Subject: Self-driving flatbed cart for our catalogue

Hello,

We sell handling equipment to small factories and stores, and our customers keep asking for a self-driving flatbed transport cart (an AGV) to move goods between benches. We expect to build 120 a year.

It should carry 200 kg on a flat deck that takes three 600 x 400 mm crates side by side. People load it by hand, so the deck may be no higher than 400 mm. It has to run at 0.8 m/s or more on the level, climb and stop on 5% ramps, and work five hours between charges. We list this class at 24 V with 800 W of drive power, and customers already have 24 V, 10 A chargers.

Aisles are tight. Keep it within 1,600 mm long and 950 mm wide, whatever position its wheels are in, and let it turn round within a 2 m circle. Empty, it must stay under 170 kg for our delivery lift.

It must follow the floor tape and station codes that our customers have laid, and someone standing by must be able to drive it without touching it. It must stop for an obstacle ahead, on an emergency stop, and when power fails. Its state must be visible over goods that reach 1.1 m above the floor. Floors are dry and indoors; IP20 will do.

One person must be able to roll a dead cart away without tools, and to change its batteries without lifting the cart.

We have a general workshop for machining, sheet metal, welding, printing and assembly, and regular suppliers for castings, forgings, mouldings, extrusions, gears, heat treatment, coating and catalogue components.

Regards,
Product manager, handling equipment

# The design

**What the floor and the load ask**

I budget 130 kg for the empty cart, but check forces at 148 kg, the estimated sum of the pieces. Laden, that is 348 kg. A 5% ramp plus 2% rolling resistance needs 348 x 9.81 x 0.07 = 239 N, or 12 N m at each of two 200 mm wheels. The other hard cases are the payload standing over one wheel, and the foot and crest of a ramp.

**Turning inside 2 m**

With two driven wheels at one end and casters at the other, the farthest point would swing at about 1.3 m, a 2.6 m circle. I put the driven wheels at mid-length and casters at all four corners. The cart then turns about its middle, and its farthest point, the remote's stop button, passes at 855 mm.

Six wheels on a rigid frame don't all touch the floor. At the foot of a 5% ramp the casters, 494 mm ahead and 535 mm behind, would hold the drive wheels 13 mm off it. So the drive wheels are sprung, with 18 mm of droop and 15 mm of bump.

**A deck of sheet over tube**

Three crates fix the length at 1,200 mm; the width is 700 mm. A plain 12 mm steel plate would weigh 79 kg and still be less stiff than two 40 x 40 x 3 tubes (101,000 against 186,000 mm4). I use a 3 mm S235 skin over a tube frame, together about 43 kg. With all 200 kg at mid-span over one long beam, that beam sees 505 N m. At its rivet-nut holes that gives 505 N m / 3.7 cm3 = 136 MPa, without help from the skin.

At 120 a year, laser cutting, press brake, saw and weld jig suit the frame; a stamping tool doesn't. The skirts turn inward at the foot, so the frame slides in from the end before the end plates close it. Bought casters with 190 mm wheels bolt to pads level with the skirt's foot at 225 mm, which puts the deck at 335 mm.

**Keeping the drive wheels pressed down**

A swinging arm 150 mm long would let traction change the wheel load: 35 N m / 0.15 m = 233 N, up or down with direction. A vertical slide avoids that. Each wheel runs in a milled aluminium fork on two size 20 ball rails. At a crest the tread can pull up to 430 N, and the carriages, then 242 mm above the floor, share 104 N m; each is rated for 200.

The spring gives 6.5 N/mm x 60 mm = 390 N, and the fork's weight adds about 135 N, so a wheel presses with 525 N. At the ramp's foot 440 N remains. At a crest both wheels press with about 1,220 N of the empty cart's 1,450 N. Much more preload would lift it off its casters.

**From 3,000 rpm to walking pace**

The 800 W is split into two 400 W motors of 1.27 N m. One planetary stage of 5.67 would give under 7 N m, short of the 12 needed. Two equal stages in one 84-tooth ring give 32.1: 1.27 x 32.1 x 0.86 = 35 N m, at 93 rpm or 0.98 m/s. The motors could peak at 105 N m at the wheel, but the tread slips at 32 to 37 N m on a level, dry floor.

At a crest it slips at up to 43 N m. Each second-stage sun tooth then takes 401 N, or 401 / (12 x 0.7 x 0.31) = 154 MPa, which suits case-hardened 16MnCr5. Suns and planets are hobbed, hardened and bore-ground; the ring is broached. The 42CrMo4 wheel shaft runs in two 6205 bearings 145 mm apart, one on each side of the wheel. The wheel core is sand cast in A356, with 2 degrees of draft in its hollow, then turned and broached; a rubber tread is moulded on.

Motor, brake and encoder share the wheel's axis. The 1.5 N m brake holds 48 N m at the wheel when power fails; the laden cart needs 8.5 N m at each wheel to stand on the ramp.

**A battery box with a tunnel through it**

The motors rise and fall, so they can't live among the wiring. A folded tunnel, open below, crosses the box between two trays, and the drive units go up into it. The box's ends slope 27 degrees; upright ends at its top length would stand in the way of the plain-end casters.

On the level I estimate 95 W for driving and 43 W for brakes, sensors and control. Two 12 V, 35 Ah lead batteries hold 840 Wh, or 6.1 hours at 138 W on paper. Two of 20 Ah would give 3.5.

**Seeing, stopping and being seen**

An optical sensor reads tape and codes through the tray. Two stop buttons, the remote's stop and the scanner's stop field feed one safety relay, which removes drive torque, brake supply and the drives' power without the control board. The relay, drivers, scanner, remote and panel controls are bought. An ordinary laser scanner isn't rated to protect people, so this one is a safety laser scanner certified to detect them (performance level d). It hangs under the mast end and looks out 159 mm above the floor.

The stack light stands on an 18 x 4 mm steel tube, 95 mm beyond the deck so that it takes no crate space. Its lowest lens starts at 1,235 mm.

**Cables that move**

Motor, encoder and brake cables plug into a box on each motor with M16, M12 and M8 connectors, hang in a loop that absorbs the suspension's travel, and rise through slit grommets in the tunnel's roof. The light's cable runs inside the mast.

**Assembly and service**

The frame is welded, slid into the skin, closed and coated. Upside down, it takes controls, electrical plate and scanner, then the battery box. Drive units are built on the bench and go in with four M10 screws each; covers, casters and mast follow. For a new tread the cart is raised, and a drive unit drops out after four screws and three connectors.

A battery comes out sideways once a cover is off, its plug pulled and one strap end unscrewed. It is tipped to pass under the skirt; the bay takes cases up to 186 mm high.

The brakes have no hand release. Instead, a wing nut beside each wheel winds the fork up 15 mm, and the cart rolls on its casters. That takes about 23 turns at 0.2 x 620 N x 10 mm = 1.2 N m.

**Check against the brief**

Three changes required below are not yet in the model: its plain-end casters have no locks, its front has only the one scanner, and the charging plug is missing.

- 120 a year: not shown; the processes suit it, but the workshop's hours per cart have to be worked out. Besides the weld jig, the special tooling is for casting, moulding and broaching.
- 200 kg: met by calculation, 136 MPa against a yield strength of 235; load test to follow.
- Three crates, deck under 400 mm: met, 1,200 x 700 mm at 335 mm.
- 0.8 m/s: met, 0.98 m/s at rated motor speed.
- 5% ramps: met by calculation on dry floors; at the foot a wheel grips up to 440 N x 0.6 x 0.1 m = 26 N m, and needs 12. The payload rests on the casters and adds no grip, so a wet ramp would leave little in hand.
- Five hours: to be tested. Lead batteries give less than their nominal capacity at this rate, about 85%: 5.2 hours when new, and under five as they age. Before release, the buyer must say how much of that time the cart drives; if nearly all, it needs larger batteries.
- 24 V, 800 W: met, with two 400 W motors.
- The customers' charger: open. Its 10 A suits the charging line, fused at 15 A, but the buyer must confirm that it is made for sealed lead batteries. Each cart must also come with a plug for its three-pole socket, to be fitted to the charger's lead.
- Length and width: met, 1,430 mm, and 850 mm with casters turned fully outward.
- 2 m circle: met, 1.71 m.
- Under 170 kg: met on the estimate of 148 kg, which is 14% over my budget; to be weighed.
- Tape, codes and remote driving: provided; to be tested on customers' floors.
- Stopping: missed for obstacles that the scanner can't see; otherwise to be tested. From full speed on the level, laden, I expect 0.26 m of braking at a friction of 0.6, plus reaction time. Before release, the scanner's stop field must be set from stops measured laden, down a 5% ramp. The field has to leave out the front casters, which can swing into view from 60 degrees off straight ahead, so at the cart's full width it begins only 0.18 m ahead of the deck. Someone who steps in closer than that at a front corner isn't seen, and the site must assess that risk. Nor does the scanner see a low object or a bench top that its beam passes over or under. Before release, the front must get further sensors that close both gaps; a bumper alone wouldn't meet a bench top. Nothing looks backward; reversing and turning on the spot need a remote key held down, at 0.3 m/s at most.
- State visible above 1.1 m: met, from 1,235 mm.
- IP20: to be tested with the probe; the box's vent gap and sound slots are 5 mm.
- Dead cart without tools: missed on ramps; to be tested on the level. The wing nuts turn by hand, but end their travel 42 mm up behind the skirt, and the slide's friction adds to their torque. The cart must be pushed by the deck, since the mast would yield at about 160 N at the light's top. With both drive wheels up, nothing brakes the cart, and on a 5% ramp 170 N pulls it downhill when laden. Before release, the two plain-end casters must get foot-operated locks for wheel and swivel, to be set before the nuts are turned. Their pedals have yet to be checked for reach under the skirt, and for room beside the battery box, which the turning tyres pass by 12 mm.
- Batteries without lifting the cart: to be tested. The bay and the gap under the skirt are sized for it, but a side cover has to come out past a caster, which may first have to be pushed round by foot, since the brakes hold a cart with flat batteries.

design.py (build123d, millimetres) builds the pieces and their assembly, and ends with product, the parts list, where each made piece names the folder of its shop programs. Its other words: bodies: what moves as one, the first standing still; joins: how the copies of a body hold; joints: a tree, each at 0 in the pose drawn; stops: copies that meet at the end of a range; couples: gears, screws, belts and cables; rolls: how it runs on the floor; springs: their two ends; cables: drawn only; order: each copy with the way it comes from, and how far; show: about six seconds of the product at work; along: threaded on before the wire is fixed; carries: the load of its use; yearly: how many are made in a year; spec: the ratings, loads, sizes and flows of such a product; drives: what moves each axis; tools: tool points with their payload. Part 1 of 4:

FILE: design.py
"""Flatbed transport cart AGV: two sprung drive wheels at mid-length, four casters, a battery box and a signal mast."""
from collections import namedtuple
from functools import cache
from math import acos, atan2, cos, hypot, pi, radians, sin, tan

from build123d import *


# ---------------------------------------------------------------- patterns

SIDES = (-1, 1)
CUT = Mode.SUBTRACT
FOOTED = (Align.CENTER, Align.CENTER, Align.MIN)
UPRIGHT, UNDER = Rot(0, 0, 0), Rot(180, 0, 0)
PITCH = {3: 0.5, 4: 0.7, 5: 0.8, 6: 1, 8: 1.25, 10: 1.5}  # ISO metric coarse
CLEAR = {3: 3.4, 4: 4.5, 5: 5.5, 6: 6.6, 8: 9, 10: 11}  # ISO 273 medium
FINE = 1.5  # pitch of the light's foot and of panel nuts
LEAD, BREAK = 0.5, 0.3  # lead-in chamfer, and the break of an edge that a hand meets
SLIP, PRESS, SEAT = 0.04, 0.02, 0.01  # play of a spigot, grip of a press fit, grip of a bearing on its shaft
GRIP = 0.03  # a bought pin or needle cup has its catalogue size, and its seat is this much smaller


def polar(r, angle):
    return r * cos(radians(angle)), r * sin(radians(angle))


def circle_of(d, count, start=0):
    return [polar(d / 2, start + k * 360 / count) for k in range(count)]


def corners(dx, dy, y=0):
    return [(i * dx / 2, y + j * dy / 2) for i in SIDES for j in SIDES]


def spots(points, z=0, way=UPRIGHT):
    return [Pos(x, y, z) * way for x, y in points]


# ---------------------------------------------------------------- sizes: deck and frame

DECK_L, DECK_W, DECK_TOP, SKIRT = 1200, 700, 335, 110
SKIN, RETURN = 3, 14  # sheet (also its bend radius); flange under each long skirt, clear of the caster plates and the legs' screws
DECK_UNDER, SKIRT_FOOT, SKIN_L = DECK_TOP - SKIN, DECK_TOP - SKIRT, DECK_L - 2 * SKIN
END_H = SKIRT - 1
PANEL_Z, PANEL_HOLE = 279, 22.3  # IEC 60947-5-1 mounting holes
PAN_H, PAN_DEPTH, PAN_T, PAN_RELIEF = 72, 32, 2, 0.5  # key, switches and socket stand in two recesses, below the deck's outline
SIDE_PAN_X, SIDE_PAN_L, END_PAN_L, ANTENNA_X = 310, 250, 90, -250  # in the far skirt and the plain end
SIDE_CONTROLS = {"reset": -84, "key": -28, "gauge": 28, "socket": 84}  # from the middle of the recess
END_CONTROLS = {"breaker": 0}
SIDE_STOP_X, END_STOP_Y, STOP_BEZEL = 500, -200, 12  # the stops stand proud, at the far leading and the near trailing corner
TUBE, TUBE_WALL, TUBE_R = 40, 3, 5  # EN 10219 square tube
BEAM_Y, BEAM_Z, BEAM_UNDER = 158, DECK_UNDER - TUBE / 2, DECK_UNDER - TUBE
CROSS_L, OUTRIGGER_L = 2 * BEAM_Y - TUBE, 165
PLAIN_X, PLAIN_Y, PLAIN_TURN = -485, 280, 46  # casters at the plain end
FRONT_X, FRONT_Y, FRONT_TURN = 544, 230, 10  # casters at the mast end
DRIVE_BEAM_X, BAY_BEAM_X = 150, 460
OUTRIGGER_X = (PLAIN_X, -DRIVE_BEAM_X, DRIVE_BEAM_X, FRONT_X)
RIVET_HOLE = 11  # flush M8 rivet nuts
TRAY_BOLT_X, RACK_BOLT_X, SCANNER_BOLT_Y = (462, 478), 60, 54
BEAM_HOLES = sorted(i * x for i in SIDES for x in (*TRAY_BOLT_X, RACK_BOLT_X))
PAD_L, PAD_W, PAD_T, PAD_HOLE = 130, 100, 10, 38  # caster pad
RISER_W, RISER_L = 80, BEAM_UNDER - SKIRT_FOOT - PAD_T
DRIVE_PAD_L, DRIVE_PAD_W, DRIVE_PAD_T, DRIVE_PAD_RIM = 2 * DRIVE_BEAM_X - TUBE, 124, 12, 13
DRIVE_PAD_WINDOW, DOWEL_SLOT = 196, 12  # the second dowel stands in a slot, since welding shrinks the pad

# ---------------------------------------------------------------- sizes: battery box

BOX_FOOT, BOX_L, BOX_W, BOX_SLOPE, BOX_T = 50, 658, 366, 27, 2
TRAY_W, TRAY_H, TRAY_LIP, TRAY_END = BOX_W - 2 * BOX_T, BEAM_UNDER - BOX_FOOT, 22, 488  # lip and top flange
TRAY_STRIP = TRAY_W - 5 * BOX_T  # floor and ends, between the lips' bends
SLOPE_L, TRAY_TOP_X = (TRAY_H - BOX_T) / cos(radians(BOX_SLOPE)), BOX_L / 2 + (TRAY_H - BOX_T) * tan(radians(BOX_SLOPE))
MOTOR_GAP, COVER_H = 94, 210  # the side covers end behind the wheel and the skirt, and come off past both
FLOOR_GAP, TUNNEL_H, GUARD_T = 230, 136, 1.5  # the motors move and drop out in a tunnel between two trays, outside the box
TUNNEL_L, TIE_T, TIE_H, TIE_L = TRAY_W - 1, 5, 20, FLOOR_GAP - 2 * GUARD_T  # a flat bar ties the tunnel's feet between the motors
GROMMET_X, GROMMET_Y, GROMMET_HOLE = 62, 92, 25  # holes in its roof, which pass a round connector
GROMMET_WAYS = {"motor": (-1, 0, 9), "encoder": (1, -5, 6), "brake": (1, 5, 4)}  # side, place along X in the grommet, diameter of the cable
SOUND_SLOT, SOUND_SLOTS = (70, 5), [(57 + 9 * k, -31) for k in range(6)]  # in the roof under the buzzer, too narrow for a finger
VALANCE_FOOT, VALANCE_TOP = COVER_H - 4, TRAY_H - 1  # shuts each side over covers and tunnel; the 5 mm lap gap vents the batteries
BATTERY_X, BATTERY, MAT_T = 240, (132, 197, 155), 3  # the largest footprint of BCI group U1
DOOR_W = 142  # gap in the floor's lips; a battery slides out through it and, if 186 high, tips 11 degrees to pass under the skirt
FLOOR_LIPS, SLOPE_LIP = [(FLOOR_GAP / 2 + BOX_T, BATTERY_X - DOOR_W / 2), (BATTERY_X + DOOR_W / 2, BOX_L / 2 - 3)], (25, 250)
SCREW_EDGE, FLOOR_SCREWS, SLOPE_SCREWS = 11, (160, 320), (114,)
NOTCH_W, NOTCH_FROM = 100, 232  # harness notch in each end
CLINCH_HOLE = {4: 5.4, 5: 6.4}
POLE_X, POLE_Y, POLE_D, POLE_BOSS, POLE_THREAD = -42, 72, 18, 6, 12  # M6 posts
TAB_W, TAB_T, BOOT_D, BOOT_H, BOOT_GRIP, LUG_L, LEAD_Z = 12, 2, 24, 9, 0.5, 28, 3.5  # what is bolted to a post, from its face
POLE_FUSE, POLE_FUSE_FROM = (24, 42, 15), BOOT_D / 2 + 0.5
WEBBING_W, WEBBING_T, BUCKLE, BUCKLE_Z = 25, 1.5, (32, 12, 40), 100  # a cam buckle takes up any height of case
ANCHOR_W, ANCHOR_T, ANCHOR_Y, ANCHOR_H, STRAP_FOOT, STRAP_SCREW_Y, NUT_ROOM = 32, 3, 103, 22, 130, 118, 10  # the strap's bolted ends
CRADLE_IN, CRADLE_W, CRADLE_H, MAT_L = BATTERY[0] + 4, 2 * STRAP_FOOT, 15, 190
BATTERY_Z = BOX_T + MAT_T
GUIDE_X, GUIDE_WINDOW, GUIDE_HOLES = 142, 30, [(0, j * 44) for j in SIDES]  # the guide sensor reads the floor through the tray


def on_slope(along, inward):
    """A place in the side of the box, from its bottom corner up the slope and square to it."""
    a = radians(BOX_SLOPE)
    return BOX_L / 2 + along * sin(a) - inward * cos(a), along * cos(a) + inward * sin(a)


COVER_HOLES = [(x, SCREW_EDGE) for x in FLOOR_SCREWS] + [on_slope(s, SCREW_EDGE) for s in SLOPE_SCREWS]
STRAP_HOLES, GUIDE_STUDS = [(0, j * STRAP_SCREW_Y) for j in SIDES], [(GUIDE_X + x, y) for x, y in GUIDE_HOLES]
ROOF_HOLES = corners(2 * GROMMET_X, 2 * GROMMET_Y)
FLOOR_HOLES = [(NUT_ROOM, [(BATTERY_X + x, y) for x, y in STRAP_HOLES]), (GUIDE_WINDOW, [(GUIDE_X, 0)]), (4, GUIDE_STUDS)]

# ---------------------------------------------------------------- sizes: drive unit
# Names that end in _AT are distances from the cart's centre plane; heights are from the axle.

WHEEL_D, TREAD_W, TREAD_AT, AXLE_Z = 200, 65, 213, 100
DRUM_D, DRUM_W = 170, 85
RIM_T, WEB_T, HUB_D, RECESS_D, RECESS, DRAFT = 8, 16, 48, 84, 5, 2
LEG_T, OUTER_LEG_AT, INNER_LEG_AT = 25, 301, 185
OUTER_LEG_R, LEG_KNEE, LEG_BACK, LEG_FRONT = 60, 122, -85, 46
INNER_LEG_R, FORK_TOP = 45, 191
LEG_HOLES, LEG_DOWELS, LEG_THREAD = corners(48, 40, 157), [(i * 35, 157) for i in SIDES], 18
DOWEL, DOWEL_IN = 8, 14
BRIDGE_AT = INNER_LEG_AT + LEG_T
BRIDGE_W, ARCH_R = OUTER_LEG_AT - BRIDGE_AT, 106
BRIDGE_MID = BRIDGE_AT + BRIDGE_W / 2
BRIDGE_L = 98
DROOP, BUMP = 18, 15  # the foot or the crest of a 5% ramp takes 13
BUMPER_X, BUMPER_L, BUMPER_W, BUMPER_H = 35, 14, 50, 4
TOP_L, TOP_W, TOP_T, TOP_WAIST, TOP_WAIST_L, TOP_WINDOW = 250, BRIDGE_W + 2 * LEG_T, 10, 70, 116, 24
TOP_HOLES, TOP_DOWELS = corners(224, 68), [(i * 112, 0) for i in SIDES]
TOP_UNDER = DECK_UNDER - DRIVE_PAD_T - TOP_T - AXLE_Z
DRIVE_PAD_Y = BRIDGE_MID - (BEAM_Y + TUBE / 2 + DRIVE_PAD_W / 2)  # from the top plate's middle, inward
RAIL_W, RAIL_H, RAIL_L, RAIL_SINK, RAIL_FOOT, RAIL_SCREWS = 20, 17.5, 112, 8.5, 100, (122, 182)  # size 20 profile rail
RAIL_GROOVE, RAIL_THREAD = 3, 13
GUIDE_ROOM = 0.3  # rails and carriages are pushed against one flank of their grooves, and the other stands off by this
RAIL_X = BRIDGE_L / 2 - RAIL_GROOVE
CARRIAGE_W, CARRIAGE_H, CARRIAGE_L, CARRIAGE_Y, CARRIAGE_HOLES, CARRIAGE_THREAD = 44, 30, 77.5, 155, corners(36, 32), 7  # HGH20CA
POST_W, POST_T, POST_L, POST_GROOVE, POST_THREAD = 60, 30, 85, 5, 18
POST_X, POST_SCREW_X = RAIL_X + CARRIAGE_H, 88  # the carriage's seat, and the screws into the post's top
POST_HOLES = corners(2 * POST_SCREW_X, 36)
SPRING_D, SPRING_WIRE, SPRING_COILS, SPRING_L, SPRING_FREE = 46, 4.5, 9, 100, 160  # 6.5 N/mm: 390 N, and 270 N at full droop
SPRING_SEAT_D, SPRING_SEAT = 48, 2
SPRING_FOOT = TOP_UNDER + SPRING_SEAT - SPRING_L
STOP_D, STOP_L, STOP_X, EAR_X, EAR_R = 12, 50, 80, 92, 12  # a shoulder screw through the inner leg's ear ends the droop
EAR_UNDER, STOP_HOLES = TOP_UNDER - STOP_L + DROOP, corners(2 * STOP_X, BRIDGE_W + LEG_T)
JACK_L, JACK_NUT, WING_BOSS = 80, EAR_UNDER - DROOP - 1, 13  # a wing nut on a fully threaded bolt lifts the outer leg's ear, and so the wheel of a dead cart
WASHER_D, WASHER_T, END_THREAD = 33, 6, 18  # end washer of the wheel shaft
BOSS_AT, BOSS_D, BOSS_L, CAP_L, CAP_FACE = OUTER_LEG_AT + LEG_T, 78, 32, 12, 60
BOSS_SPIGOT, BOSS_SPIGOT_L, BOSS_BORE, BOSS_FLOOR, BOSS_THREAD = 44, 10, 36, 6, 12
BOSS_HOLES, CLIP_D, CLIP_T, CLIP_GROOVE = circle_of(66, 4, 45), 55, 2, 2.15  # DIN 472 circlip for a 52 bore
CAP_SEAT, CAP_GRIP, CAP_SPIGOT_L, CAP_BORE, CAP_WALL = 52.5, 0.06, 6, 48, 5  # the cap is a dust cover, tapped in
PRY_D, PRY_GAP = 72, 1  # a gap under its rim takes a blade
B6205, B6002, B684 = (25, 52, 15), (15, 32, 9), (4, 9, 4)  # ISO 15 bore, outside, width
NEST_D, NEST_L = B684[1] + SEAT, B684[2] + 1  # the first carrier's pilot bearing slides into the wheel shaft's end, and floats there
SEAL = (40, 52, 7)  # DIN 3760
SHOULDER_D, SPACER_FLANGE, SPACER_PLAY = 32, 42, 0.2  # the hub is clamped between the seal's collar and the spacer's flange
WHEEL_BORE, KEY_W, KEY_H, KEY_L, KEY_DEPTH, KEY_AT = 28, 8, 7, 56, 4, 254  # DIN 6885 key
HUB_END_AT, KEYWAY = TREAD_AT + DRUM_W - RECESS, WHEEL_BORE / 2 + 3.3
OUTER_BEARING_AT = BOSS_AT + BOSS_FLOOR
SHAFT_END_AT = OUTER_BEARING_AT + B6205[2]

# Two equal planetary stages in one ring
MODULE, SUN_TEETH, PLANET_TEETH, RING_TEETH, PLANETS, BACKLASH = 0.7, 18, 33, 84, 3, 0.05
STAGE = 1 + RING_TEETH / SUN_TEETH
FACE, SUN_FACE, FLOAT, CASE_DEPTH = 12, 12.5, 0.25, 0.2 * MODULE
SHIM_D, SHIM_T = 20, 0.5  # bronze washer between each planet and its carrier
ORBIT = MODULE * (SUN_TEETH + PLANET_TEETH)
PINS, PIN_D, PIN_L, NEEDLE = circle_of(ORBIT, PLANETS), 8, 20, (8, 12, 10)
CARRIER_D, CARRIER_T, OUTPUT_T, OUTPUT_HUB, SUN_HEX, SHAFT_HEX = 50, 8, 9, 2, 9, 19
CASE_D, PILOT_D, PILOT_L, THRUST_T = 80, 64, 2, 1
PILOT_RECESS = PILOT_L + 0.3  # in the inner leg: the ring seats on its shoulder alone
BOLT_CIRCLE = 70
RING_HOLES, RING_DOWELS, RING_DOWEL, RING_DOWEL_IN = circle_of(BOLT_CIRCLE, 6, 30), circle_of(BOLT_CIRCLE, 2), 4, 6
RING_SINK_D, RING_SINK, CASE_THREAD = 8, 5, 12
INNER_BEARING_AT = INNER_LEG_AT + PILOT_L
OUTPUT_AT = INNER_BEARING_AT - OUTPUT_HUB - OUTPUT_T
STAGE_L = FACE + 2 * FLOAT + SHIM_T
CARRIER_AT = OUTPUT_AT - STAGE_L - THRUST_T - CARRIER_T
RING_AT = CARRIER_AT - STAGE_L
GREASE_AT, GREASE_ANGLE, GREASE_DEPTH = CARRIER_AT + CARRIER_T / 2, 300, 12  # plug between the stages, reached from below
GREASE_PLUG = Rot(0, 0, GREASE_ANGLE) * Pos(CASE_D / 2, 0, GREASE_AT - RING_AT) * Rot(0, 90, 0)
RING_L, RING_GAP = INNER_BEARING_AT - RING_AT, (MODULE * (RING_TEETH / 2 - 0.95), MODULE * (RING_TEETH / 2 + 1.25))
SHAFT_STEPS = (INNER_BEARING_AT, INNER_BEARING_AT + B6205[2], TREAD_AT, HUB_END_AT - 1, SHAFT_END_AT - 0.5)

# Frameless 400 W motor with brake and encoder
STATOR_D, STATOR_BORE, STACK, WINDING, STACK_AT, ROTOR_D, ROTOR_BORE = 60, 35, 36, 6, 81, 34, 20
ROTOR_SEAT = ROTOR_BORE + 0.04  # r6 in the rotor's H7 bore: this fit alone carries the motor's torque
HOUSING_AT, FRONT_BEARING_AT, WAVE_T = 71, 124, 1.5
INPUT_SEAL, SEAL_SHOULDER, LIP_GRIP = (15, 25, 5), 22, 0.3  # keeps the gear grease from bearing, winding and brake
INPUT_SEAL_AT = RING_AT - THRUST_T - LEAD - INPUT_SEAL[2]
SEAL_LAND = INPUT_SEAL[0] - SLIP  # h11, so that the bearing slips over it without scoring it
HOUSING_L = RING_AT + PILOT_L - HOUSING_AT
FIN_GROOVE, FIN_DEPTH, FIN_Z = 3, 4, [20 + 6 * k for k in range(5)]
MOUTH_D, SHIELD_T, SHIELD_NECK, SHIELD_THREAD = 62, 8, 5, 10
SHIELD_AT = HOUSING_AT - SHIELD_T - SHIELD_NECK
SPIGOT_L = 1.5  # the brake is centred in the shield's bearing bore, and the encoder in the brake
REAR_BEARING_AT = SHIELD_AT + SPIGOT_L + WAVE_T
SHIELD_HOLES, COVER_BOLTS, SHIELD_SINK_D, SHIELD_SINK = circle_of(BOLT_CIRCLE, 3, 90), circle_of(BOLT_CIRCLE, 3, 30), 6, 3.5
ORING_D, ORING_CORD, ORING_GROOVE, ORING_FROM = 59.6, 1.5, 2, 1.5
LEAD_R, LEAD_ANGLES, LEAD_HOLE = 26.5, (76, 90, 104), 4
LEAD_HOLES = [polar(LEAD_R, a) for a in LEAD_ANGLES]
BRAKE_D, BRAKE_L, BRAKE_BORE, BRAKE_FLAT, BRAKE_HOLES, SMALL_THREAD = 48, 29, 10, 4, circle_of(41, 3, 90), 8
BRAKE_AT, BRAKE_EYE = SHIELD_AT - BRAKE_L, 17
ENCODER_D, ENCODER_L, ENCODER_BORE, ENCODER_HOLES = 34, 12, 6, circle_of(26, 2)
ENCODER_AT = BRAKE_AT - ENCODER_L
TAIL_AT, ROTOR_COLLAR = ENCODER_AT + 3, 24
ROTOR_STEPS = (BRAKE_AT + 2, SHIELD_AT, REAR_BEARING_AT + B6002[2], STACK_AT + STACK, FRONT_BEARING_AT, INPUT_SEAL_AT - 1, RING_AT)
COVER_L, COVER_END, COVER_FLAT, COVER_WINDOW, COVER_THREAD = 52, 3, 34, 25, 10
COVER_AT = HOUSING_AT - SHIELD_T - COVER_L
TERMINAL_BOX, TERMINAL_ROOM, TERMINAL_HOLES, TERMINAL_Z = (56, 48, 28), (28, 30, 24), corners(34, 38), 14
TERMINAL_AT = COVER_AT + COVER_L / 2
Round = namedtuple("Round", "d pitch side y length")  # a round connector: its thread, its place in the terminal box, its length
ROUNDS = {"motor": Round(16, 1.5, -1, 0, 42), "encoder": Round(12, 1, 1, -7, 38), "brake": Round(8, 1, 1, 9, 28)}
ROUND_THREAD, ROUND_FLANGE = 9, 4

# ---------------------------------------------------------------- sizes: casters

CASTER_D, CASTER_W, TYRE_R, TRAIL = 190, 34, 13, 50
CORE_D, RIM_IN, SPOKE_W, SPOKES, NAVE_D, NAVE_W = 162, 118, 14, 4, 42, 40
SPOKE_TURNS = (55, 45, 75, 45)
PLATE_L, PLATE_W, PLATE_T, PLATE_R, PLATE_HOLES = 135, 110, 6, 12, corners(105, 80)  # EN 12532 top plate
SWIVEL_D, SWIVEL_T, CROWN_T, SWIVEL_GAP = 77, 9, 6, 0.5
SWIVEL_Z = SKIRT_FOOT - PLATE_T - SWIVEL_T
CROWN_Z = SWIVEL_Z - SWIVEL_GAP - CROWN_T
FORK_IN, FORK_T, FORK_W, FORK_RAKE, FORK_TOE = 50, 5, 47, 23, 17
AXLE_HEAD, AXLE_HEAD_H, SEAM = 11, 3, 1
KINGPIN_D, AXLE_D, SPACER_D, RUN = 30, 12, 17, 0.1
RIB_D, RIB_W = 168, 10  # keeps the tyre on the rim

# ---------------------------------------------------------------- sizes: mast, light, remote, scanner

MAST_X, MAST_Y, MAST_Z, MAST_TOP, MAST_D, MAST_WALL, MAST_BEND = 695, 290, 280, 1150, 18, 4, 55
COLLAR_D, COLLAR_T, SLEEVE_D, COLLAR_L, COLLAR_HOLES = 40, 3, 24, 13, circle_of(32, 4, 45)
SOCKET_W, SOCKET_H, SOCKET_THREAD, MAST_PLAY = 45, 60, 9, 0.2
SQUARE, SQUARE_PLAY, SQUARE_CORNERS = 22, 0.15, 27  # the collar's square spigot keeps the mast upright
SOCKET_L, SOCKET_RISE = DECK_L / 2 - FRONT_X - TUBE / 2, (SOCKET_H - SOCKET_W) / 2  # from the end face to the outrigger
LIGHT_D, LIGHT_Z, BASE_H, LENS_H, RING_H, LID_H, LID_FACE = 50, 1165, 70, 53, 8, 18, 40
FOOT_D, STEP_D, STEP_H, NECK_D, NECK_H, SLEEVE_H = 48, 38, 5, 20, 8, 21
ADAPTER_H, LID_SLOPE = STEP_H + NECK_H + SLEEVE_H, 6
ADAPTER_BORE, RELIEF, RELIEF_DEPTH = 12, 3, 2.5
LENS_BORE, LIGHT_SPIGOT, LIGHT_THREAD, LIGHT_THREAD_L, BASE_BORE_L, SET_SCREW_Z = 44, 3, 32, 11, 58, 10
TIER_Z = [LIGHT_Z + BASE_H + k * (LENS_H + RING_H) for k in range(3)]
CLAMP_Z, CLAMP_H, CLAMP_EAR, CLAMP_W, CLAMP_SLIT, PINCH_X = 871, 10, 25, 7, 2.5, 19.5
HOOK_T, BAR_X, BAR_Z, BAR_T, BAR_H = 3, 32, -26, 3, 8
HOOK_X, HOOK_WEB, LIP_W, LIP_H, POCKET_W = 14, 5.5, 4.5, 13, 20  # the lip stands higher than a sill tosses the remote
REMOTE_W, REMOTE_STOP_Z, REMOTE_BOSSES, KEY_ROWS = 50, -44, (-55, -119, -175), [-72 - 29 * k for k in range(4)]
REMOTE_RIBS = ((35, 3, -118, 1.5, 122), (42, 3.5, -120, 3, 140), (45.5, 1, -120, 2, 138), (46.5, 3.5, -120, 3, 140), (62, 5, -122, 1.5, 118))  # x, thickness, z, rise, length
SCANNER_X, SCANNER_Z, SCANNER_R, SCANNER_BACK, WINDOW_H, WINDOW_Z = 555, 130, 40, 42, 38, 10
SCANNER_H, SCANNER_HOLES = SKIRT_FOOT - SCANNER_Z, [(0, j * 18) for j in SIDES]
HANGER_IN, HANGER_FOOT = 70, 68

# ---------------------------------------------------------------- sizes: electrics

RACK_L, RACK_W, RACK_T, FOOT_T = 340, 342, 6, 5
RACK_Z = BEAM_UNDER - RACK_T
RACK_BOLTS = corners(2 * RACK_BOLT_X, 2 * BEAM_Y)
Device = namedtuple("Device", "centres size holes")  # places on the electrical plate; width, length and height; screw holes
DEVICES = {
    "driver": Device([(-62, j * 80) for j in SIDES], (76, 110, 28), corners(52, 121)),
    "battery socket": Device([(i * 148, -125) for i in SIDES], (36, 64, 20), [(0, j * 37) for j in SIDES]),
    "contactor": Device([(-140, -35)], (46, 48, 46), [(0, j * 29) for j in SIDES]),
    "resistor": Device([(15, -110)], (28, 50, 16), [(0, j * 30) for j in SIDES]),
    "precharge": Device([(13, -30)], (38, 44, 26), [(0, j * 27) for j in SIDES]),
    "block": Device([(-140, 55)], (42, 66, 22), [(0, j * 38) for j in SIDES]),
    "fuse": Device([(-140, 135), (-115, 135)], (20, 36, 16), [(0, j * 22) for j in SIDES]),
    "receiver": Device([(95, -110)], (56, 64, 26), [(0, j * 37) for j in SIDES]),
    "relay": Device([(115, 110)], (100, 64, 34), [(0, j * 37) for j in SIDES]),
    "guide": Device([], (50, 70, 45), GUIDE_HOLES),
}
DEVICE_HOLES = [(cx + x, cy + y) for centres, _, holes in DEVICES.values() for cx, cy in centres for x, y in holes]
CONTROL_X, CONTROL_L, CONTROL_W, CONTROL_HOLES, BOARD_T, STANDOFF = 95, 90, 110, corners(80, 100), 1.6, 8
STANDOFF_HOLES = [(CONTROL_X + x, y) for x, y in CONTROL_HOLES]
HEADERS = {  # middle of each header on the control board
    "supply": (-38, -35), "relay": (-38, -13), "can": (-38, 10), "radio": (-38, 30),
    "key": (38, -34), "gauge": (38, -18), "inhibit": (38, -4), "light": (38, 14),
}
POWER_PLUG, SIGNAL_PLUG, PLUG_IN, PLUG_OUT = (26, 12), (16, 8), 8, 12
CODE_RIB, CODE_PITCH = 1.2, 2  # each kind of plug has its groove at a place of its own, and enters only the sockets with that rib
PLUGS = {kind: (size, code) for size, kinds in (
    (POWER_PLUG, ("Power", "Motor", "Battery")),
    (SIGNAL_PLUG, ("Signal", "Encoder", "CAN", "STO", "Serial", "Radio", "Antenna", "Button", "Scanner", "Contactor", "Brake", "Precharge"))) for code, kind in enumerate(kinds)}
SOCKETS = {  # kind of plug, and place on top of the device
    "driver": {"supply": ("Power", -20, 0), "motor": ("Motor", 20, 0), "feedback": ("Encoder", 20, 38), "sto": ("STO", -20, 38), "can in": ("CAN", 20, -38), "can out": ("CAN", -20, -38)},
    "battery socket": {"battery": ("Battery", 0, 14)},
    "contactor": {"coil": ("Contactor", 16, 0)},
    "receiver": {"serial": ("Serial", -14, -14), "stop": ("Radio", -14, 14), "antenna": ("Antenna", 14, 0)},
    "precharge": {"coil": ("Precharge", 10, 0)},
    "relay": {"board": ("Signal", -30, 17), "radio": ("Radio", -10, 17), "brake": ("Brake", 10, 17), "scanner": ("Scanner", 30, 17), "sto": ("STO", -40, -17),
              "contactor": ("Contactor", -20, -17), "precharge": ("Precharge", 0, -17), "end stop": ("Button", 20, -17), "stop": ("Button", 40, -17)},
    "guide": {"can": ("CAN", 0, 20)},
}
STUDS = {  # tops of the screw terminals
    "battery socket": {"+": (-9, -20, 30), "-": (9, -20, 30)},
    "contactor": {"in": (0, 12, 58), "out": (0, -12, 58)},
    "resistor": {"in": (0, -16, 24), "out": (0, 16, 24)},
    "precharge": {"in": (-9, -12, 34), "out": (-9, 12, 34)},
    "block": {f"{pole}{k}": (x, -22.5 + 15 * k, 32) for pole, x in (("+", 11), ("-", -11)) for k in range(4)},
    "fuse": {"in": (0, 12, 24), "out": (0, -12, 24)},
}
HARNESS_Z, LANE, LANES, LANE_HOLE, PANEL_DEPTH, BREAKER_STUD, SHROUD = 276, 10, 9, 7.2, 45, 10, 8


# ---------------------------------------------------------------- sketches and cutters

def half_section(*points):
    """The half section of a turned piece through (diameter, z) points; a third number chamfers that corner."""
    spot, outline = [Vector(p[0] / 2, p[1]) for p in points], []
    for k, p in enumerate(points):
        near = (spot[k - 1], spot[(k + 1) % len(spot)])
        outline += [spot[k] + (q - spot[k]).normalized() * p[2] for q in near] if len(p) > 2 else [spot[k]]
    return Plane.XZ * Face(Wire.make_polygon(outline))


def rounded(*points):
    """An outline through (x, y) points; a third number rounds that corner."""
    face = Face(Wire.make_polygon([p[:2] for p in points]))
    for x, y, r in (p for p in points if len(p) > 2):
        face = face.fillet_2d(r, [face.vertices().sort_by_distance((x, y, 0))[0]])
    return face if face.normal_at().Z > 0 else -face


def folded(t, *points):
    """The section of a strip of thickness t that lies to the left of a path, bent to an inside radius of t."""
    spot = [Vector(p) for p in points]
    left = [Vector(0, 0, 1).cross(b - a).normalized() for a, b in zip(spot, spot[1:])]
    outer, inner = [points[0]], [tuple(spot[0] + left[0] * t)[:2]]
    for p, a, b in zip(spot[1:], left, left[1:]):
        q, toward = p + (a + b) * (t / (1 + a.dot(b))), a.cross(b).Z > 0
        outer.append((p.X, p.Y, 2 * t if toward else t))
        inner.append((q.X, q.Y, t if toward else 2 * t))
    return rounded(*outer, points[-1], tuple(spot[-1] + left[-1] * t)[:2], *inner[::-1])


@cache
def hole(d, depth, lead=0):
    """A hole down from z = 0, with a lead-in if one is given."""
    mouth = [(d + 2 * lead, 0), (d, -lead)] if lead else [(d, 0)]
    return Solid.revolve(half_section((0, 0), *mouth, (d, -depth), (0, -depth)), 360, Axis.Z)


def drill_depth(d, thread):
    return thread + 3 * PITCH[d]


@cache
def tapped(d, thread):
    """A blind tapped hole down from z = 0, with the tap drill's run-out."""
    core, depth = d - PITCH[d], drill_depth(d, thread)
    return Solid.revolve(half_section((0, 0), (d, 0), (d, -thread), (core, -thread), (core, -depth), (0, -depth)), 360, Axis.Z)


def tooth_flank(teeth, inner, outer, thinned):
    """(radius, half angle) from root to tip of a 20 degree involute tooth."""
    pitch = MODULE * teeth / 2
    base = pitch * cos(radians(20))
    involute = lambda r: tan(a := acos(min(1, base / r))) - a
    half = lambda r: ((pi * MODULE / 2 - thinned) / (2 * pitch) + involute(pitch) - involute(r)) * 180 / pi
    foot = max(base, inner)
    return [(r, half(r)) for r in ([inner] if inner < foot else []) + [foot, (foot + outer) / 2, outer]]


def toothed(teeth, radii=None, thinned=BACKLASH):
    """The outline of a spur gear with a tooth on +X."""
    flank = tooth_flank(teeth, *radii or (MODULE * (teeth / 2 - 1.25), MODULE * (teeth / 2 + 1)), thinned)
    edges = []
    for k in range(teeth):
        turn = k * 360 / teeth
        up, down = ([polar(r, turn + way * a) for r, a in flank] for way in SIDES)
        following = polar(flank[0][0], turn + 360 / teeth - flank[0][1])
        edges += [Edge.make_three_point_arc(*up[-3:]), Edge.make_line(up[-1], down[-1]), Edge.make_three_point_arc(*down[:-4:-1]), Edge.make_line(down[0], following)]
        edges += [Edge.make_line(*side[:2]) for side in (up, down) if len(flank) > 3]
    return Face(Wire(edges))


def hexagon(across_flats, turn=0):
    return rounded(*circle_of(across_flats / cos(pi / 6), 6, turn))


def keyed(kind, grown=0):
    """The section of a plug: one corner is cut off as its key, and a groove is its code."""
    size, code = PLUGS[kind]
    w, d = (size[1] + grown) / 2, (size[0] + grown) / 2
    groove = Pos(SIDES[code % 2] * w, CODE_PITCH * (code // 2 - 3)) * Face.make_rect(2 * CODE_RIB, CODE_RIB)
    return rounded((-w, -d), (w, -d), (w, d - 3), (w - 3, d), (-w, d)) - groove


# ---------------------------------------------------------------- deck and frame

@cache
def make_deck_skin():
    half, tip = DECK_W / 2, DECK_W / 2 - RETURN
    with BuildPart() as skin:
        section = folded(SKIN, (tip, -SKIRT), (half, -SKIRT), (half, 0), (-half, 0), (-half, -SKIRT), (-tip, -SKIRT))
        extrude(Plane.YZ * section, SKIN_L / 2, both=True)
        with BuildSketch(Plane.XZ.offset(-half)):
            with Locations((SIDE_PAN_X, PANEL_Z - DECK_TOP)):
                RectangleRounded(SIDE_PAN_L, PAN_H, SKIN)
            with Locations(*[(x, PANEL_Z - DECK_TOP) for x in (ANTENNA_X, SIDE_STOP_X)]):
                Circle(PANEL_HOLE / 2)
        extrude(amount=SKIN, mode=CUT)
    return skin.part


def end_blank():
    with BuildPart() as plate:
        with BuildSketch():
            RectangleRounded(DECK_W, END_H, 2 * SKIN, align=(Align.CENTER, Align.MAX))
        extrude(amount=SKIN)
    return plate.part


@cache
def make_end_plate():
    with BuildPart() as plate:
        add(end_blank())
        with BuildSketch(), Locations((0, PANEL_Z - DECK_TOP)):
            RectangleRounded(END_PAN_L, PAN_H, SKIN)
            with Locations((END_STOP_Y, 0)):
                Circle(PANEL_HOLE / 2)
        extrude(amount=SKIN, mode=CUT)
    return plate.part


@cache
def make_mast_end_plate():
    with BuildPart() as plate:
        add(end_blank())
        with BuildSketch(), Locations((MAST_Y, MAST_Z - DECK_TOP)):
            RectangleRounded(SQUARE + 0.6, SQUARE + 0.6, 2, rotation=45)
            with Locations(*COLLAR_HOLES):
                Circle(CLEAR[4] / 2)
        extrude(amount=SKIN, mode=CUT)
    return plate.part


def pan(length, controls):
    """A recess behind a window of the skirt; its controls stand on z = 0."""
    with BuildPart() as box:
        for plane, across, along in ((Plane.XZ, length, PAN_H), (Plane.YZ, PAN_H, length)):
            half = across / 2 + PAN_T
            extrude(plane * folded(PAN_T, (-half, PAN_DEPTH), (-half, -PAN_T), (half, -PAN_T), (half, PAN_DEPTH)), along / 2 - PAN_T - PAN_RELIEF, both=True)
        with Locations(*[(x, 0) for x in controls.values()]):
            Hole(PANEL_HOLE / 2)
    return box.part


@cache
def make_side_pan():
    return pan(SIDE_PAN_L, SIDE_CONTROLS)


@cache
def make_end_pan():
    return pan(END_PAN_L, END_CONTROLS)


@cache
def make_mast_socket():
    """Takes the mast's bending between the end plate and the outrigger; its X points down."""
    length = SOCKET_L - SKIN
    with BuildPart() as block:
        with BuildSketch(), Locations((-SOCKET_RISE, 0)):
            Rectangle(SOCKET_H, SOCKET_W)
        extrude(amount=length)
        with BuildSketch():
            Rectangle(SQUARE, SQUARE, rotation=45)
        extrude(amount=length, mode=CUT)
        with Locations(*spots(COLLAR_HOLES, length)):
            add(tapped(4, SOCKET_THREAD), mode=CUT)
    return block.part


def frame_tube(length, width=TUBE, holes=()):
    """A tube along X, with holes for rivet nuts in its underside that also vent it."""
    with BuildPart() as tube:
        with BuildSketch(Plane.YZ):
            RectangleRounded(width, TUBE, TUBE_R)
            RectangleRounded(width - 2 * TUBE_WALL, TUBE - 2 * TUBE_WALL, TUBE_R - TUBE_WALL, mode=CUT)
        extrude(amount=length / 2, both=True)
        for x in holes:
            with Locations(Pos(x, 0, -TUBE / 2) * UNDER):
                add(hole(RIVET_HOLE, TUBE_WALL), mode=CUT)
    return tube.part


@cache
def make_long_beam():
    return frame_tube(SKIN_L, holes=BEAM_HOLES)


@cache
def make_cross_beam():
    return frame_tube(CROSS_L, holes=[j * SCANNER_BOLT_Y for j in SIDES])


@cache
def make_outrigger():
    return frame_tube(OUTRIGGER_L)


@cache
def make_riser():
    return frame_tube(RISER_L, RISER_W)


@cache
def make_caster_pad():
    with BuildPart() as pad:
        with BuildSketch():
            RectangleRounded(PAD_L, PAD_W, 8)
        extrude(amount=PAD_T)
        Hole(PAD_HOLE / 2)
        with Locations(*PLATE_HOLES):
            Hole(10 / 2)
    return pad.part


@cache
def make_drive_pad():
    with BuildPart() as pad:
        with BuildSketch():
            with Locations((0, DRIVE_PAD_Y)):
                RectangleRounded(DRIVE_PAD_L, DRIVE_PAD_W, 6)
                RectangleRounded(DRIVE_PAD_WINDOW, DRIVE_PAD_W - 2 * DRIVE_PAD_RIM, 6, mode=CUT)  # takes what stands over the top plate
            with Locations(TOP_DOWELS[1]):
                SlotOverall(DOWEL_SLOT, DOWEL + SLIP, mode=CUT)
        extrude(amount=DRIVE_PAD_T)
        with Locations(*TOP_HOLES):
            Hole(10 / 2)
        with Locations(*spots(TOP_DOWELS[:1], 0, UNDER)):
            add(hole(DOWEL + SLIP, DRIVE_PAD_T, LEAD), mode=CUT)
    return pad.part


# ---------------------------------------------------------------- battery box

@cache
def make_tray():
    half, edge = BOX_L / 2, TRAY_W / 2
    with BuildPart() as tray:
        section = folded(BOX_T, (FLOOR_GAP / 2, 0), (half, 0), (TRAY_TOP_X, TRAY_H - BOX_T), (TRAY_END, TRAY_H - BOX_T))
        extrude(Plane.XZ * section, TRAY_STRIP / 2, both=True)
        # Lips for the side covers, along the floor and up the end
        lips = folded(BOX_T, (-edge, TRAY_LIP), (-edge, 0), (edge, 0), (edge, TRAY_LIP))
        slope = Pos(half, 0, 0) * Rot(0, BOX_SLOPE - 90, 0)
        for face, (start, end) in (*[(UPRIGHT, lip) for lip in FLOOR_LIPS], (slope, SLOPE_LIP)):
            extrude(face * (Plane.YZ.offset(start) * lips), end - start)
        with BuildSketch(Plane.XZ):
            with Locations(*COVER_HOLES):
                Circle(CLINCH_HOLE[4] / 2)
        extrude(amount=edge, both=True, mode=CUT)
        for d, places in (*FLOOR_HOLES, (CLEAR[8], [(x, j * BEAM_Y) for x in TRAY_BOLT_X for j in SIDES])):
            with Locations(*places):
                Hole(d / 2)
        with Locations(slope * Pos(NOTCH_FROM, 0, 0)):
            Box(SLOPE_L, NOTCH_W, 5 * TRAY_LIP, align=(Align.MIN, Align.CENTER, Align.CENTER), mode=CUT)
    return tray.part


@cache
def make_motor_tunnel():
    half = FLOOR_GAP / 2
    with BuildPart() as tunnel:
        extrude(Plane.XZ * folded(GUARD_T, (half, 0), (half, TUNNEL_H), (-half, TUNNEL_H), (-half, 0)), TUNNEL_L / 2, both=True)
        with Locations(*ROOF_HOLES):
            Hole(GROMMET_HOLE / 2)
        with BuildSketch(Plane.XY.offset(TUNNEL_H)):
            with Locations(*SOUND_SLOTS):
                SlotOverall(*SOUND_SLOT, rotation=90)
        extrude(amount=-GUARD_T, mode=CUT)
    return tunnel.part


@cache
def make_tray_tie():
    with BuildPart() as bar:
        Box(TIE_L, TIE_T, TIE_H)
    return bar.part


@cache
def make_valance():
    """Stands on the tunnel's roof, and reaches from the sloping end of one tray to that of the other."""
    roof, slope = FLOOR_GAP / 2 - 2 * GUARD_T, radians(BOX_SLOPE)
    end = lambda z: (BOX_L / 2 + z * tan(slope) - BOX_T / cos(slope), z)
    half = [(roof, TUNNEL_H), (roof, VALANCE_FOOT, 10), end(VALANCE_FOOT), end(VALANCE_TOP)]
    with BuildPart() as valance:
        extrude(rounded(*half, *[(-p[0], *p[1:]) for p in half[::-1]]), GUARD_T / 2, both=True)
    return valance.part


@cache
def make_side_cover():
    with BuildPart() as cover:
        extrude(rounded((MOTOR_GAP / 2, 0, 2), (BOX_L / 2, 0, 2), (BOX_L / 2 + COVER_H * tan(radians(BOX_SLOPE)), COVER_H, 2), (MOTOR_GAP / 2, COVER_H, 2)), BOX_T / 2, both=True)
        with Locations(*COVER_HOLES):
            Hole(CLEAR[4] / 2)
    return cover.part


@cache
def make_battery_cradle():
    half = CRADLE_IN / 2 + BOX_T
    with BuildPart() as cradle:
        extrude(Plane.XZ * folded(BOX_T, (-half, CRADLE_H), (-half, 0), (half, 0), (half, CRADLE_H)), CRADLE_W / 2, both=True)
        with Locations(*STRAP_HOLES):
            Hole(CLINCH_HOLE[5] / 2)
    return cradle.part


@cache
def make_battery_mat():
    with BuildPart() as mat:
        with BuildSketch():
            RectangleRounded(BATTERY[0] - 6, MAT_L, 8)
        extrude(amount=MAT_T)
    return mat.part


@cache
def make_electrical_plate():
    with BuildPart() as plate:
        with BuildSketch():
            RectangleRounded(RACK_L, RACK_W, 10)
        extrude(amount=RACK_T)
        for d, places in ((CLEAR[8], RACK_BOLTS), (4, DEVICE_HOLES), (3, STANDOFF_HOLES)):
            with Locations(*places):
                Hole(d / 2)
    return plate.part


@cache
def make_scanner_hanger():
    leg, top = HANGER_IN / 2 + SKIN, BEAM_UNDER - SKIRT_FOOT - SKIN
    with BuildPart() as hanger:
        section = folded(SKIN, (-HANGER_FOOT, top), (-leg, top), (-leg, 0), (leg, 0), (leg, top), (HANGER_FOOT, top))
        extrude(Plane.YZ * section, TUBE / 2, both=True)
        with GridLocations(0, 2 * SCANNER_BOLT_Y, 1, 2):
            Hole(CLEAR[8] / 2)
        with Locations(*SCANNER_HOLES):
            Hole(CLEAR[4] / 2)
    return hanger.part


@cache
def make_control_board():
    with BuildPart() as board:
        with BuildSketch():
            Rectangle(CONTROL_L, CONTROL_W)
        extrude(amount=BOARD_T)
        with Locations(*CONTROL_HOLES):
            Hole(3.2 / 2)
    return board.part


# ---------------------------------------------------------------- drive unit: suspension and fork

@cache
def make_top_plate():
    x, y, bar, waist = TOP_L / 2, TOP_W / 2, TOP_WAIST_L / 2, TOP_WAIST / 2
    half = [(bar, -waist, 12), (bar, -y, 6), (x, -y, 6), (x, y, 6), (bar, y, 6), (bar, waist, 12)]
    with BuildPart() as plate:
        with BuildSketch():
            add(rounded(*half, *[(-a, -b, r) for a, b, r in half]))
            with GridLocations(2 * RAIL_X + RAIL_H, 0, 2, 1):  # the rails rise through it
                RectangleRounded(TOP_WINDOW, TOP_WINDOW, 3, mode=CUT)
        extrude(amount=TOP_T)
        for d, places in ((CLEAR[10], TOP_HOLES), (CLEAR[8], POST_HOLES), (10, STOP_HOLES)):
            with Locations(*places):
                Hole(d / 2)
        with Locations(*spots(TOP_DOWELS, 0, UNDER)):
            add(hole(DOWEL - GRIP, TOP_T, LEAD), mode=CUT)
        with Locations(UNDER):
            add(hole(SPRING_SEAT_D, SPRING_SEAT, LEAD), mode=CUT)
    return plate.part


@cache
def make_guide_post():
    """Hangs from the top plate and holds a carriage, whose seat is z = 0; its X points up."""
    top = TOP_UNDER - CARRIAGE_Y
    with BuildPart() as post:
        with Locations((top, 0, -POST_GROOVE)):
            Box(POST_L, POST_W, POST_T, align=(Align.MAX, Align.CENTER, Align.MIN))
            with Locations((0, GUIDE_ROOM / 2)):
                Box(POST_L, CARRIAGE_W + GUIDE_ROOM, POST_GROOVE, align=(Align.MAX, Align.CENTER, Align.MIN), mode=CUT)
        with Locations(*CARRIAGE_HOLES):
            Hole(CLEAR[5] / 2)
        with Locations(*[Pos(top, y, x - POST_X) * Rot(0, 90, 0) for x, y in POST_HOLES if x > 0]):
            add(tapped(8, POST_THREAD), mode=CUT)
    return post.part


@cache
def make_drive_spring():
    return ring(SPRING_D - 2 * SPRING_WIRE, SPRING_D, SPRING_L)


@cache
def make_bumper():
    with BuildPart() as pad:
        with BuildSketch():
            RectangleRounded(BUMPER_L, BUMPER_W, 4)
        extrude(amount=BUMPER_H)
    return pad.part


@cache
def make_end_washer():
    with BuildPart() as washer:
        revolve(half_section((CLEAR[8], 0), (WASHER_D, 0), (WASHER_D, WASHER_T, LEAD), (CLEAR[8], WASHER_T)), Axis.Z)
    return washer.part


@cache
def make_bridge():
    with BuildPart() as bridge:
        with BuildSketch():
            Rectangle(BRIDGE_L, FORK_TOP, align=(Align.CENTER, Align.MIN))
            Circle(ARCH_R, mode=CUT)
        extrude(amount=BRIDGE_W)
        for z, way in ((BRIDGE_W, UPRIGHT), (0, UNDER)):
            with Locations(*spots(LEG_HOLES, z, way)):
                add(tapped(8, LEG_THREAD), mode=CUT)
            with Locations(*spots(LEG_DOWELS, z, way)):
                add(hole(DOWEL - GRIP, BRIDGE_W, LEAD), mode=CUT)
        with Locations(Pos(0, FORK_TOP, BRIDGE_W / 2) * Rot(-90, 0, 0)):
            add(hole(SPRING_SEAT_D, FORK_TOP - SPRING_FOOT, LEAD), mode=CUT)
        for i in SIDES:  # one flank of a groove in each end aligns a rail
            with Locations(Pos(i * RAIL_X, 0, BRIDGE_W / 2) * Rot(0, i * 90, 0)):
                with Locations((GUIDE_ROOM / 2, 0)):
                    Box(RAIL_W + GUIDE_ROOM, FORK_TOP, RAIL_GROOVE, align=(Align.CENTER, Align.MIN, Align.MIN), mode=CUT)
                with Locations(*[(0, y) for y in RAIL_SCREWS]):
                    add(tapped(5, RAIL_THREAD), mode=CUT)
    return bridge.part


def leg_ear(flank, bore):
    """The ear at the top of a leg whose flank lies at x = flank."""
    root = EAR_UNDER - EAR_R - 1
    with BuildPart() as ear:
        extrude(rounded((0, root), (flank, root), (flank, EAR_UNDER, EAR_R), (EAR_X, EAR_UNDER, 3), (EAR_X, FORK_TOP, 3), (0, FORK_TOP)), LEG_T)
        with Locations(Pos(STOP_X, FORK_TOP, LEG_T / 2) * Rot(-90, 0, 0)):
            add(hole(bore, FORK_TOP - EAR_UNDER), mode=CUT)
    return ear.part

def touching(x, y, r, side):
    """Where a line from (x, y) touches a circle about the origin."""
    return polar(r, (atan2(y, x) + side * acos(r / hypot(x, y))) * 180 / pi)


@cache
def make_outer_leg():
    back, front = touching(LEG_BACK, LEG_KNEE, OUTER_LEG_R, 1), touching(LEG_FRONT, LEG_KNEE, OUTER_LEG_R, -1)
    with BuildPart() as leg:
        with BuildSketch():
            with BuildLine():
                Polyline(front, (LEG_FRONT, LEG_KNEE), (LEG_FRONT, FORK_TOP), (LEG_BACK, FORK_TOP), (LEG_BACK, LEG_KNEE), back)
                ThreePointArc(back, (0, -OUTER_LEG_R), front)
            make_face()
        extrude(amount=LEG_T)
        add(leg_ear(LEG_FRONT, CLEAR[10]))
        for d, places in ((CLEAR[8], LEG_HOLES), (CLEAR[6], BOSS_HOLES)):
            with Locations(*places):
                Hole(d / 2)
        for z, way in ((LEG_T, UPRIGHT), (0, UNDER)):  # alike on both faces, so that one leg serves both sides
            for d, places in ((BOSS_SPIGOT, [(0, 0)]), (DOWEL + SLIP, LEG_DOWELS)):
                with Locations(*spots(places, z, way)):
                    add(hole(d, LEG_T, LEAD), mode=CUT)
    return leg.part


@cache
def make_inner_leg():
    with BuildPart() as leg:
        with BuildSketch():
            Circle(INNER_LEG_R)
            Rectangle(2 * INNER_LEG_R, FORK_TOP, align=(Align.CENTER, Align.MIN))
        extrude(amount=LEG_T)
        add(leg_ear(INNER_LEG_R, STOP_D + 1))
        for d, places in ((CLEAR[8], LEG_HOLES), (CLEAR[4], RING_HOLES)):
            with Locations(*places):
                Hole(d / 2)
        for d, depth, lead, places in ((B6205[1], LEG_T, LEAD, [(0, 0)]), (DOWEL + SLIP, LEG_T, LEAD, LEG_DOWELS), (RING_SINK_D, RING_SINK, 0, RING_HOLES)):
            with Locations(*spots(places, LEG_T)):
                add(hole(d, depth, lead), mode=CUT)
        with Locations(UNDER):
            add(hole(PILOT_D, PILOT_RECESS, LEAD), mode=CUT)
        with Locations(Pos(0, 0, PILOT_RECESS) * UNDER):
            add(hole(B6205[1], 1, LEAD), mode=CUT)
        with Locations(*spots(RING_DOWELS, 0, UNDER)):
            add(hole(RING_DOWEL, RING_DOWEL_IN + 1), mode=CUT)
    return leg.part


@cache
def make_hub_boss():
    spigot, seat, clip = BOSS_SPIGOT - SLIP, B6205[1] - PRESS, BOSS_FLOOR + B6205[2]
    with BuildPart() as boss:
        revolve(half_section((BOSS_BORE, -BOSS_SPIGOT_L), (spigot, -BOSS_SPIGOT_L, 1), (spigot, 0), (BOSS_D, 0), (BOSS_D, BOSS_L, LEAD), (CAP_SEAT, BOSS_L, LEAD),
                             (CAP_SEAT, clip + CLIP_GROOVE), (CLIP_D, clip + CLIP_GROOVE), (CLIP_D, clip), (seat, clip), (seat, BOSS_FLOOR), (BOSS_BORE, BOSS_FLOOR)), Axis.Z)
        with Locations(*spots(BOSS_HOLES, 0, UNDER)):
            add(tapped(6, BOSS_THREAD), mode=CUT)
    return boss.part


@cache
def make_hub_cap():
    spigot = CAP_SEAT + CAP_GRIP
    with BuildPart() as cap:
        revolve(half_section((CAP_BORE, -CAP_SPIGOT_L), (spigot, -CAP_SPIGOT_L, LEAD), (spigot, 0), (PRY_D, 0), (PRY_D, PRY_GAP), (BOSS_D, PRY_GAP), (BOSS_D, PRY_GAP + 1),
                             (CAP_FACE, CAP_L), (0, CAP_L), (0, CAP_L - CAP_WALL), (CAP_BORE, CAP_L - CAP_WALL)), Axis.Z)
    return cap.part


# ---------------------------------------------------------------- drive unit: wheel

def wheel_hollow(past=0):
    """The half section of the wheel's cast hollow, which may run past its open face."""
    deep, lean = DRUM_W - WEB_T, tan(radians(DRAFT))
    rim, hub = DRUM_D / 2 - RIM_T, HUB_D / 2
    return Plane.XZ * rounded((hub - past * lean, -past), (rim + past * lean, -past), (rim - deep * lean, deep, 8), (hub + deep * lean, deep, 8))


@cache
def make_wheel_core():
    hub_end = DRUM_W - RECESS
    with BuildPart() as core:
        revolve(half_section((WHEEL_BORE, 0, 1), (DRUM_D, 0), (DRUM_D, DRUM_W, 1), (RECESS_D, DRUM_W), (RECESS_D, hub_end), (WHEEL_BORE, hub_end, LEAD)), Axis.Z)
        revolve(wheel_hollow(), Axis.Z, mode=CUT)
        with BuildSketch():
            Rectangle(KEYWAY, KEY_W, align=(Align.MIN, Align.CENTER))
        extrude(amount=DRUM_W, mode=CUT)
    return core.part


@cache
def make_tread():
    with BuildPart() as tread:
        revolve(Plane.XZ * rounded((DRUM_D / 2, 0), (WHEEL_D / 2, 0, 1), (WHEEL_D / 2, TREAD_W, 1), (DRUM_D / 2, TREAD_W)), Axis.Z)
    return tread.part


@cache
def make_wheel_shaft():
    seat, hub, corner = B6205[0] + SEAT, WHEEL_BORE - PRESS, (SHAFT_HEX - SLIP) / cos(pi / 6)
    hex_end, collar, hub_from, hub_to, end = (at - OUTPUT_AT for at in SHAFT_STEPS)
    with BuildPart() as shaft:
        revolve(half_section((0, 0), (corner, 0, 1), (corner, hex_end), (seat, hex_end, LEAD), (seat, collar), (SHOULDER_D, collar), (SHOULDER_D, collar + 1),
                             (SEAL[0], collar + 1, LEAD), (SEAL[0], hub_from, LEAD), (hub, hub_from), (hub, hub_to, 1), (seat, hub_to), (seat, end, 1), (0, end)), Axis.Z)
        with BuildSketch():
            Circle(seat / 2)
            add(hexagon(SHAFT_HEX - SLIP, 30), mode=CUT)
        extrude(amount=hex_end, mode=CUT)
        with BuildSketch(Plane.YZ.offset(WHEEL_BORE / 2 - KEY_DEPTH)):
            with Locations((0, KEY_AT - OUTPUT_AT)):
                SlotOverall(KEY_L, KEY_W, rotation=90)
        extrude(amount=KEY_H, mode=CUT)
        with Locations(UNDER):
            add(hole(NEST_D, NEST_L, LEAD), mode=CUT)
            add(hole(B684[1] - 2, B684[2] + 3), mode=CUT)
        with Locations((0, 0, end)):
            add(tapped(8, END_THREAD), mode=CUT)
    return shaft.part


@cache
def make_wheel_spacer():
    bore, length = B6205[0] + SPACER_PLAY, OUTER_BEARING_AT - HUB_END_AT
    with BuildPart() as spacer:
        revolve(half_section((bore, 0), (SPACER_FLANGE, 0), (SPACER_FLANGE, RECESS, 0.3), (WASHER_D, RECESS), (WASHER_D, length, 0.3), (bore, length, 0.3)), Axis.Z)
    return spacer.part


# ---------------------------------------------------------------- drive unit: gearbox

@cache
def make_ring_gear():
    pilot, tips = PILOT_D - SLIP, MODULE * (RING_TEETH - 2)
    with BuildPart() as gear:
        revolve(half_section((tips, 0), (pilot, 0, LEAD), (pilot, PILOT_L), (CASE_D, PILOT_L, LEAD), (CASE_D, RING_L - PILOT_L, LEAD), (pilot, RING_L - PILOT_L), (pilot, RING_L, LEAD), (tips, RING_L)), Axis.Z)
        with Locations(*RING_HOLES):
            Hole(CLEAR[4] / 2)
        with Locations(*spots(RING_DOWELS, RING_L - PILOT_L)):
            add(hole(RING_DOWEL + SLIP, RING_DOWEL_IN + 1), mode=CUT)
        with Locations(GREASE_PLUG):
            add(hole(6, GREASE_DEPTH), mode=CUT)
        extrude(toothed(RING_TEETH, RING_GAP, -BACKLASH), RING_L, dir=(0, 0, 1), mode=CUT)
    return gear.part


@cache
def make_sun():
    with BuildPart() as sun:
        extrude(toothed(SUN_TEETH), SUN_FACE, dir=(0, 0, 1))
        extrude(hexagon(SUN_HEX - SLIP), -CARRIER_T)
        revolve(half_section((SUN_HEX, -CARRIER_T), (SUN_HEX + 2, -CARRIER_T), (SUN_HEX + 2, 1 - CARRIER_T)), Axis.Z, mode=CUT)
        Hole((B684[0] - SEAT) / 2)
    return sun.part


@cache
def make_planet():
    with BuildPart() as planet:
        extrude(toothed(PLANET_TEETH), FACE, dir=(0, 0, 1))
        with Locations((0, 0, FACE)):
            add(hole(NEEDLE[1] - GRIP, FACE, LEAD), mode=CUT)
    return planet.part


@cache
def make_first_carrier():
    with BuildPart() as carrier:
        revolve(half_section((SUN_HEX, 0), (CARRIER_D, 0, LEAD), (CARRIER_D, CARRIER_T, LEAD), (SUN_HEX, CARRIER_T)), Axis.Z)
        extrude(hexagon(SUN_HEX), CARRIER_T, mode=CUT)
        with Locations(*spots(PINS, 0, UNDER)):
            add(hole(PIN_D - GRIP, CARRIER_T, LEAD), mode=CUT)
    return carrier.part


@cache
def make_output_carrier():
    top = OUTPUT_T + OUTPUT_HUB
    with BuildPart() as carrier:
        revolve(half_section((SHAFT_HEX, 0), (CARRIER_D, 0, LEAD), (CARRIER_D, OUTPUT_T, LEAD), (27, OUTPUT_T), (27, top), (SHAFT_HEX, top)), Axis.Z)
        extrude(hexagon(SHAFT_HEX, 30), top, mode=CUT)
        with Locations(*spots(PINS, 0, UNDER)):
            add(hole(PIN_D - GRIP, OUTPUT_T, LEAD), mode=CUT)
    return carrier.part


@cache
def make_thrust_washer():
    return ring(B6002[0] + 2, PILOT_D - 0.4, THRUST_T)


@cache
def make_carrier_washer():
    """Lies between the first carrier and the second planets, centred by the tips of the ring's teeth."""
    return ring(B6002[0] + 2, MODULE * (RING_TEETH - 2) - 0.4, THRUST_T)


@cache
def make_planet_washer():
    return ring(PIN_D + 0.2, SHIM_D, SHIM_T)


# ---------------------------------------------------------------- drive unit: motor

@cache
def make_motor_housing():
    stack_end, seat, floor = STACK_AT + STACK - HOUSING_AT, FRONT_BEARING_AT - HOUSING_AT, HOUSING_L - PILOT_L - THRUST_T
    fit, bond, back, seal = B6002[1] - PRESS, STATOR_D + SLIP, seat + B6002[2], INPUT_SEAL_AT - HOUSING_AT
    with BuildPart() as housing:
        revolve(half_section((MOUTH_D, 0, LEAD), (CASE_D, 0, LEAD), (CASE_D, HOUSING_L, LEAD), (PILOT_D, HOUSING_L, LEAD), (PILOT_D, floor),
                             (INPUT_SEAL[1], floor, LEAD), (INPUT_SEAL[1], seal), (SEAL_SHOULDER, seal), (SEAL_SHOULDER, back + LEAD), (28, back + LEAD), (28, back), (fit, back),
                             (fit, seat, LEAD), (STATOR_D - 3, seat), (STATOR_D - 3, stack_end), (bond, stack_end), (bond, PILOT_L + 1, LEAD), (MOUTH_D, PILOT_L + 1)), Axis.Z)
        with BuildSketch(Plane.XZ):
            with Locations(*[(CASE_D / 2, z) for z in FIN_Z]):
                Polygon((0, -BREAK), (0, FIN_GROOVE + BREAK), (-BREAK, FIN_GROOVE), (-FIN_DEPTH, FIN_GROOVE), (-FIN_DEPTH, 0), (-BREAK, 0), align=None)
        revolve(axis=Axis.Z, mode=CUT)
        with Locations(*spots(RING_HOLES, HOUSING_L), *spots(COVER_BOLTS, 0, UNDER)):
            add(tapped(4, CASE_THREAD), mode=CUT)
        with Locations(*spots(SHIELD_HOLES, 0, UNDER)):
            add(tapped(3, SHIELD_THREAD), mode=CUT)
    return housing.part
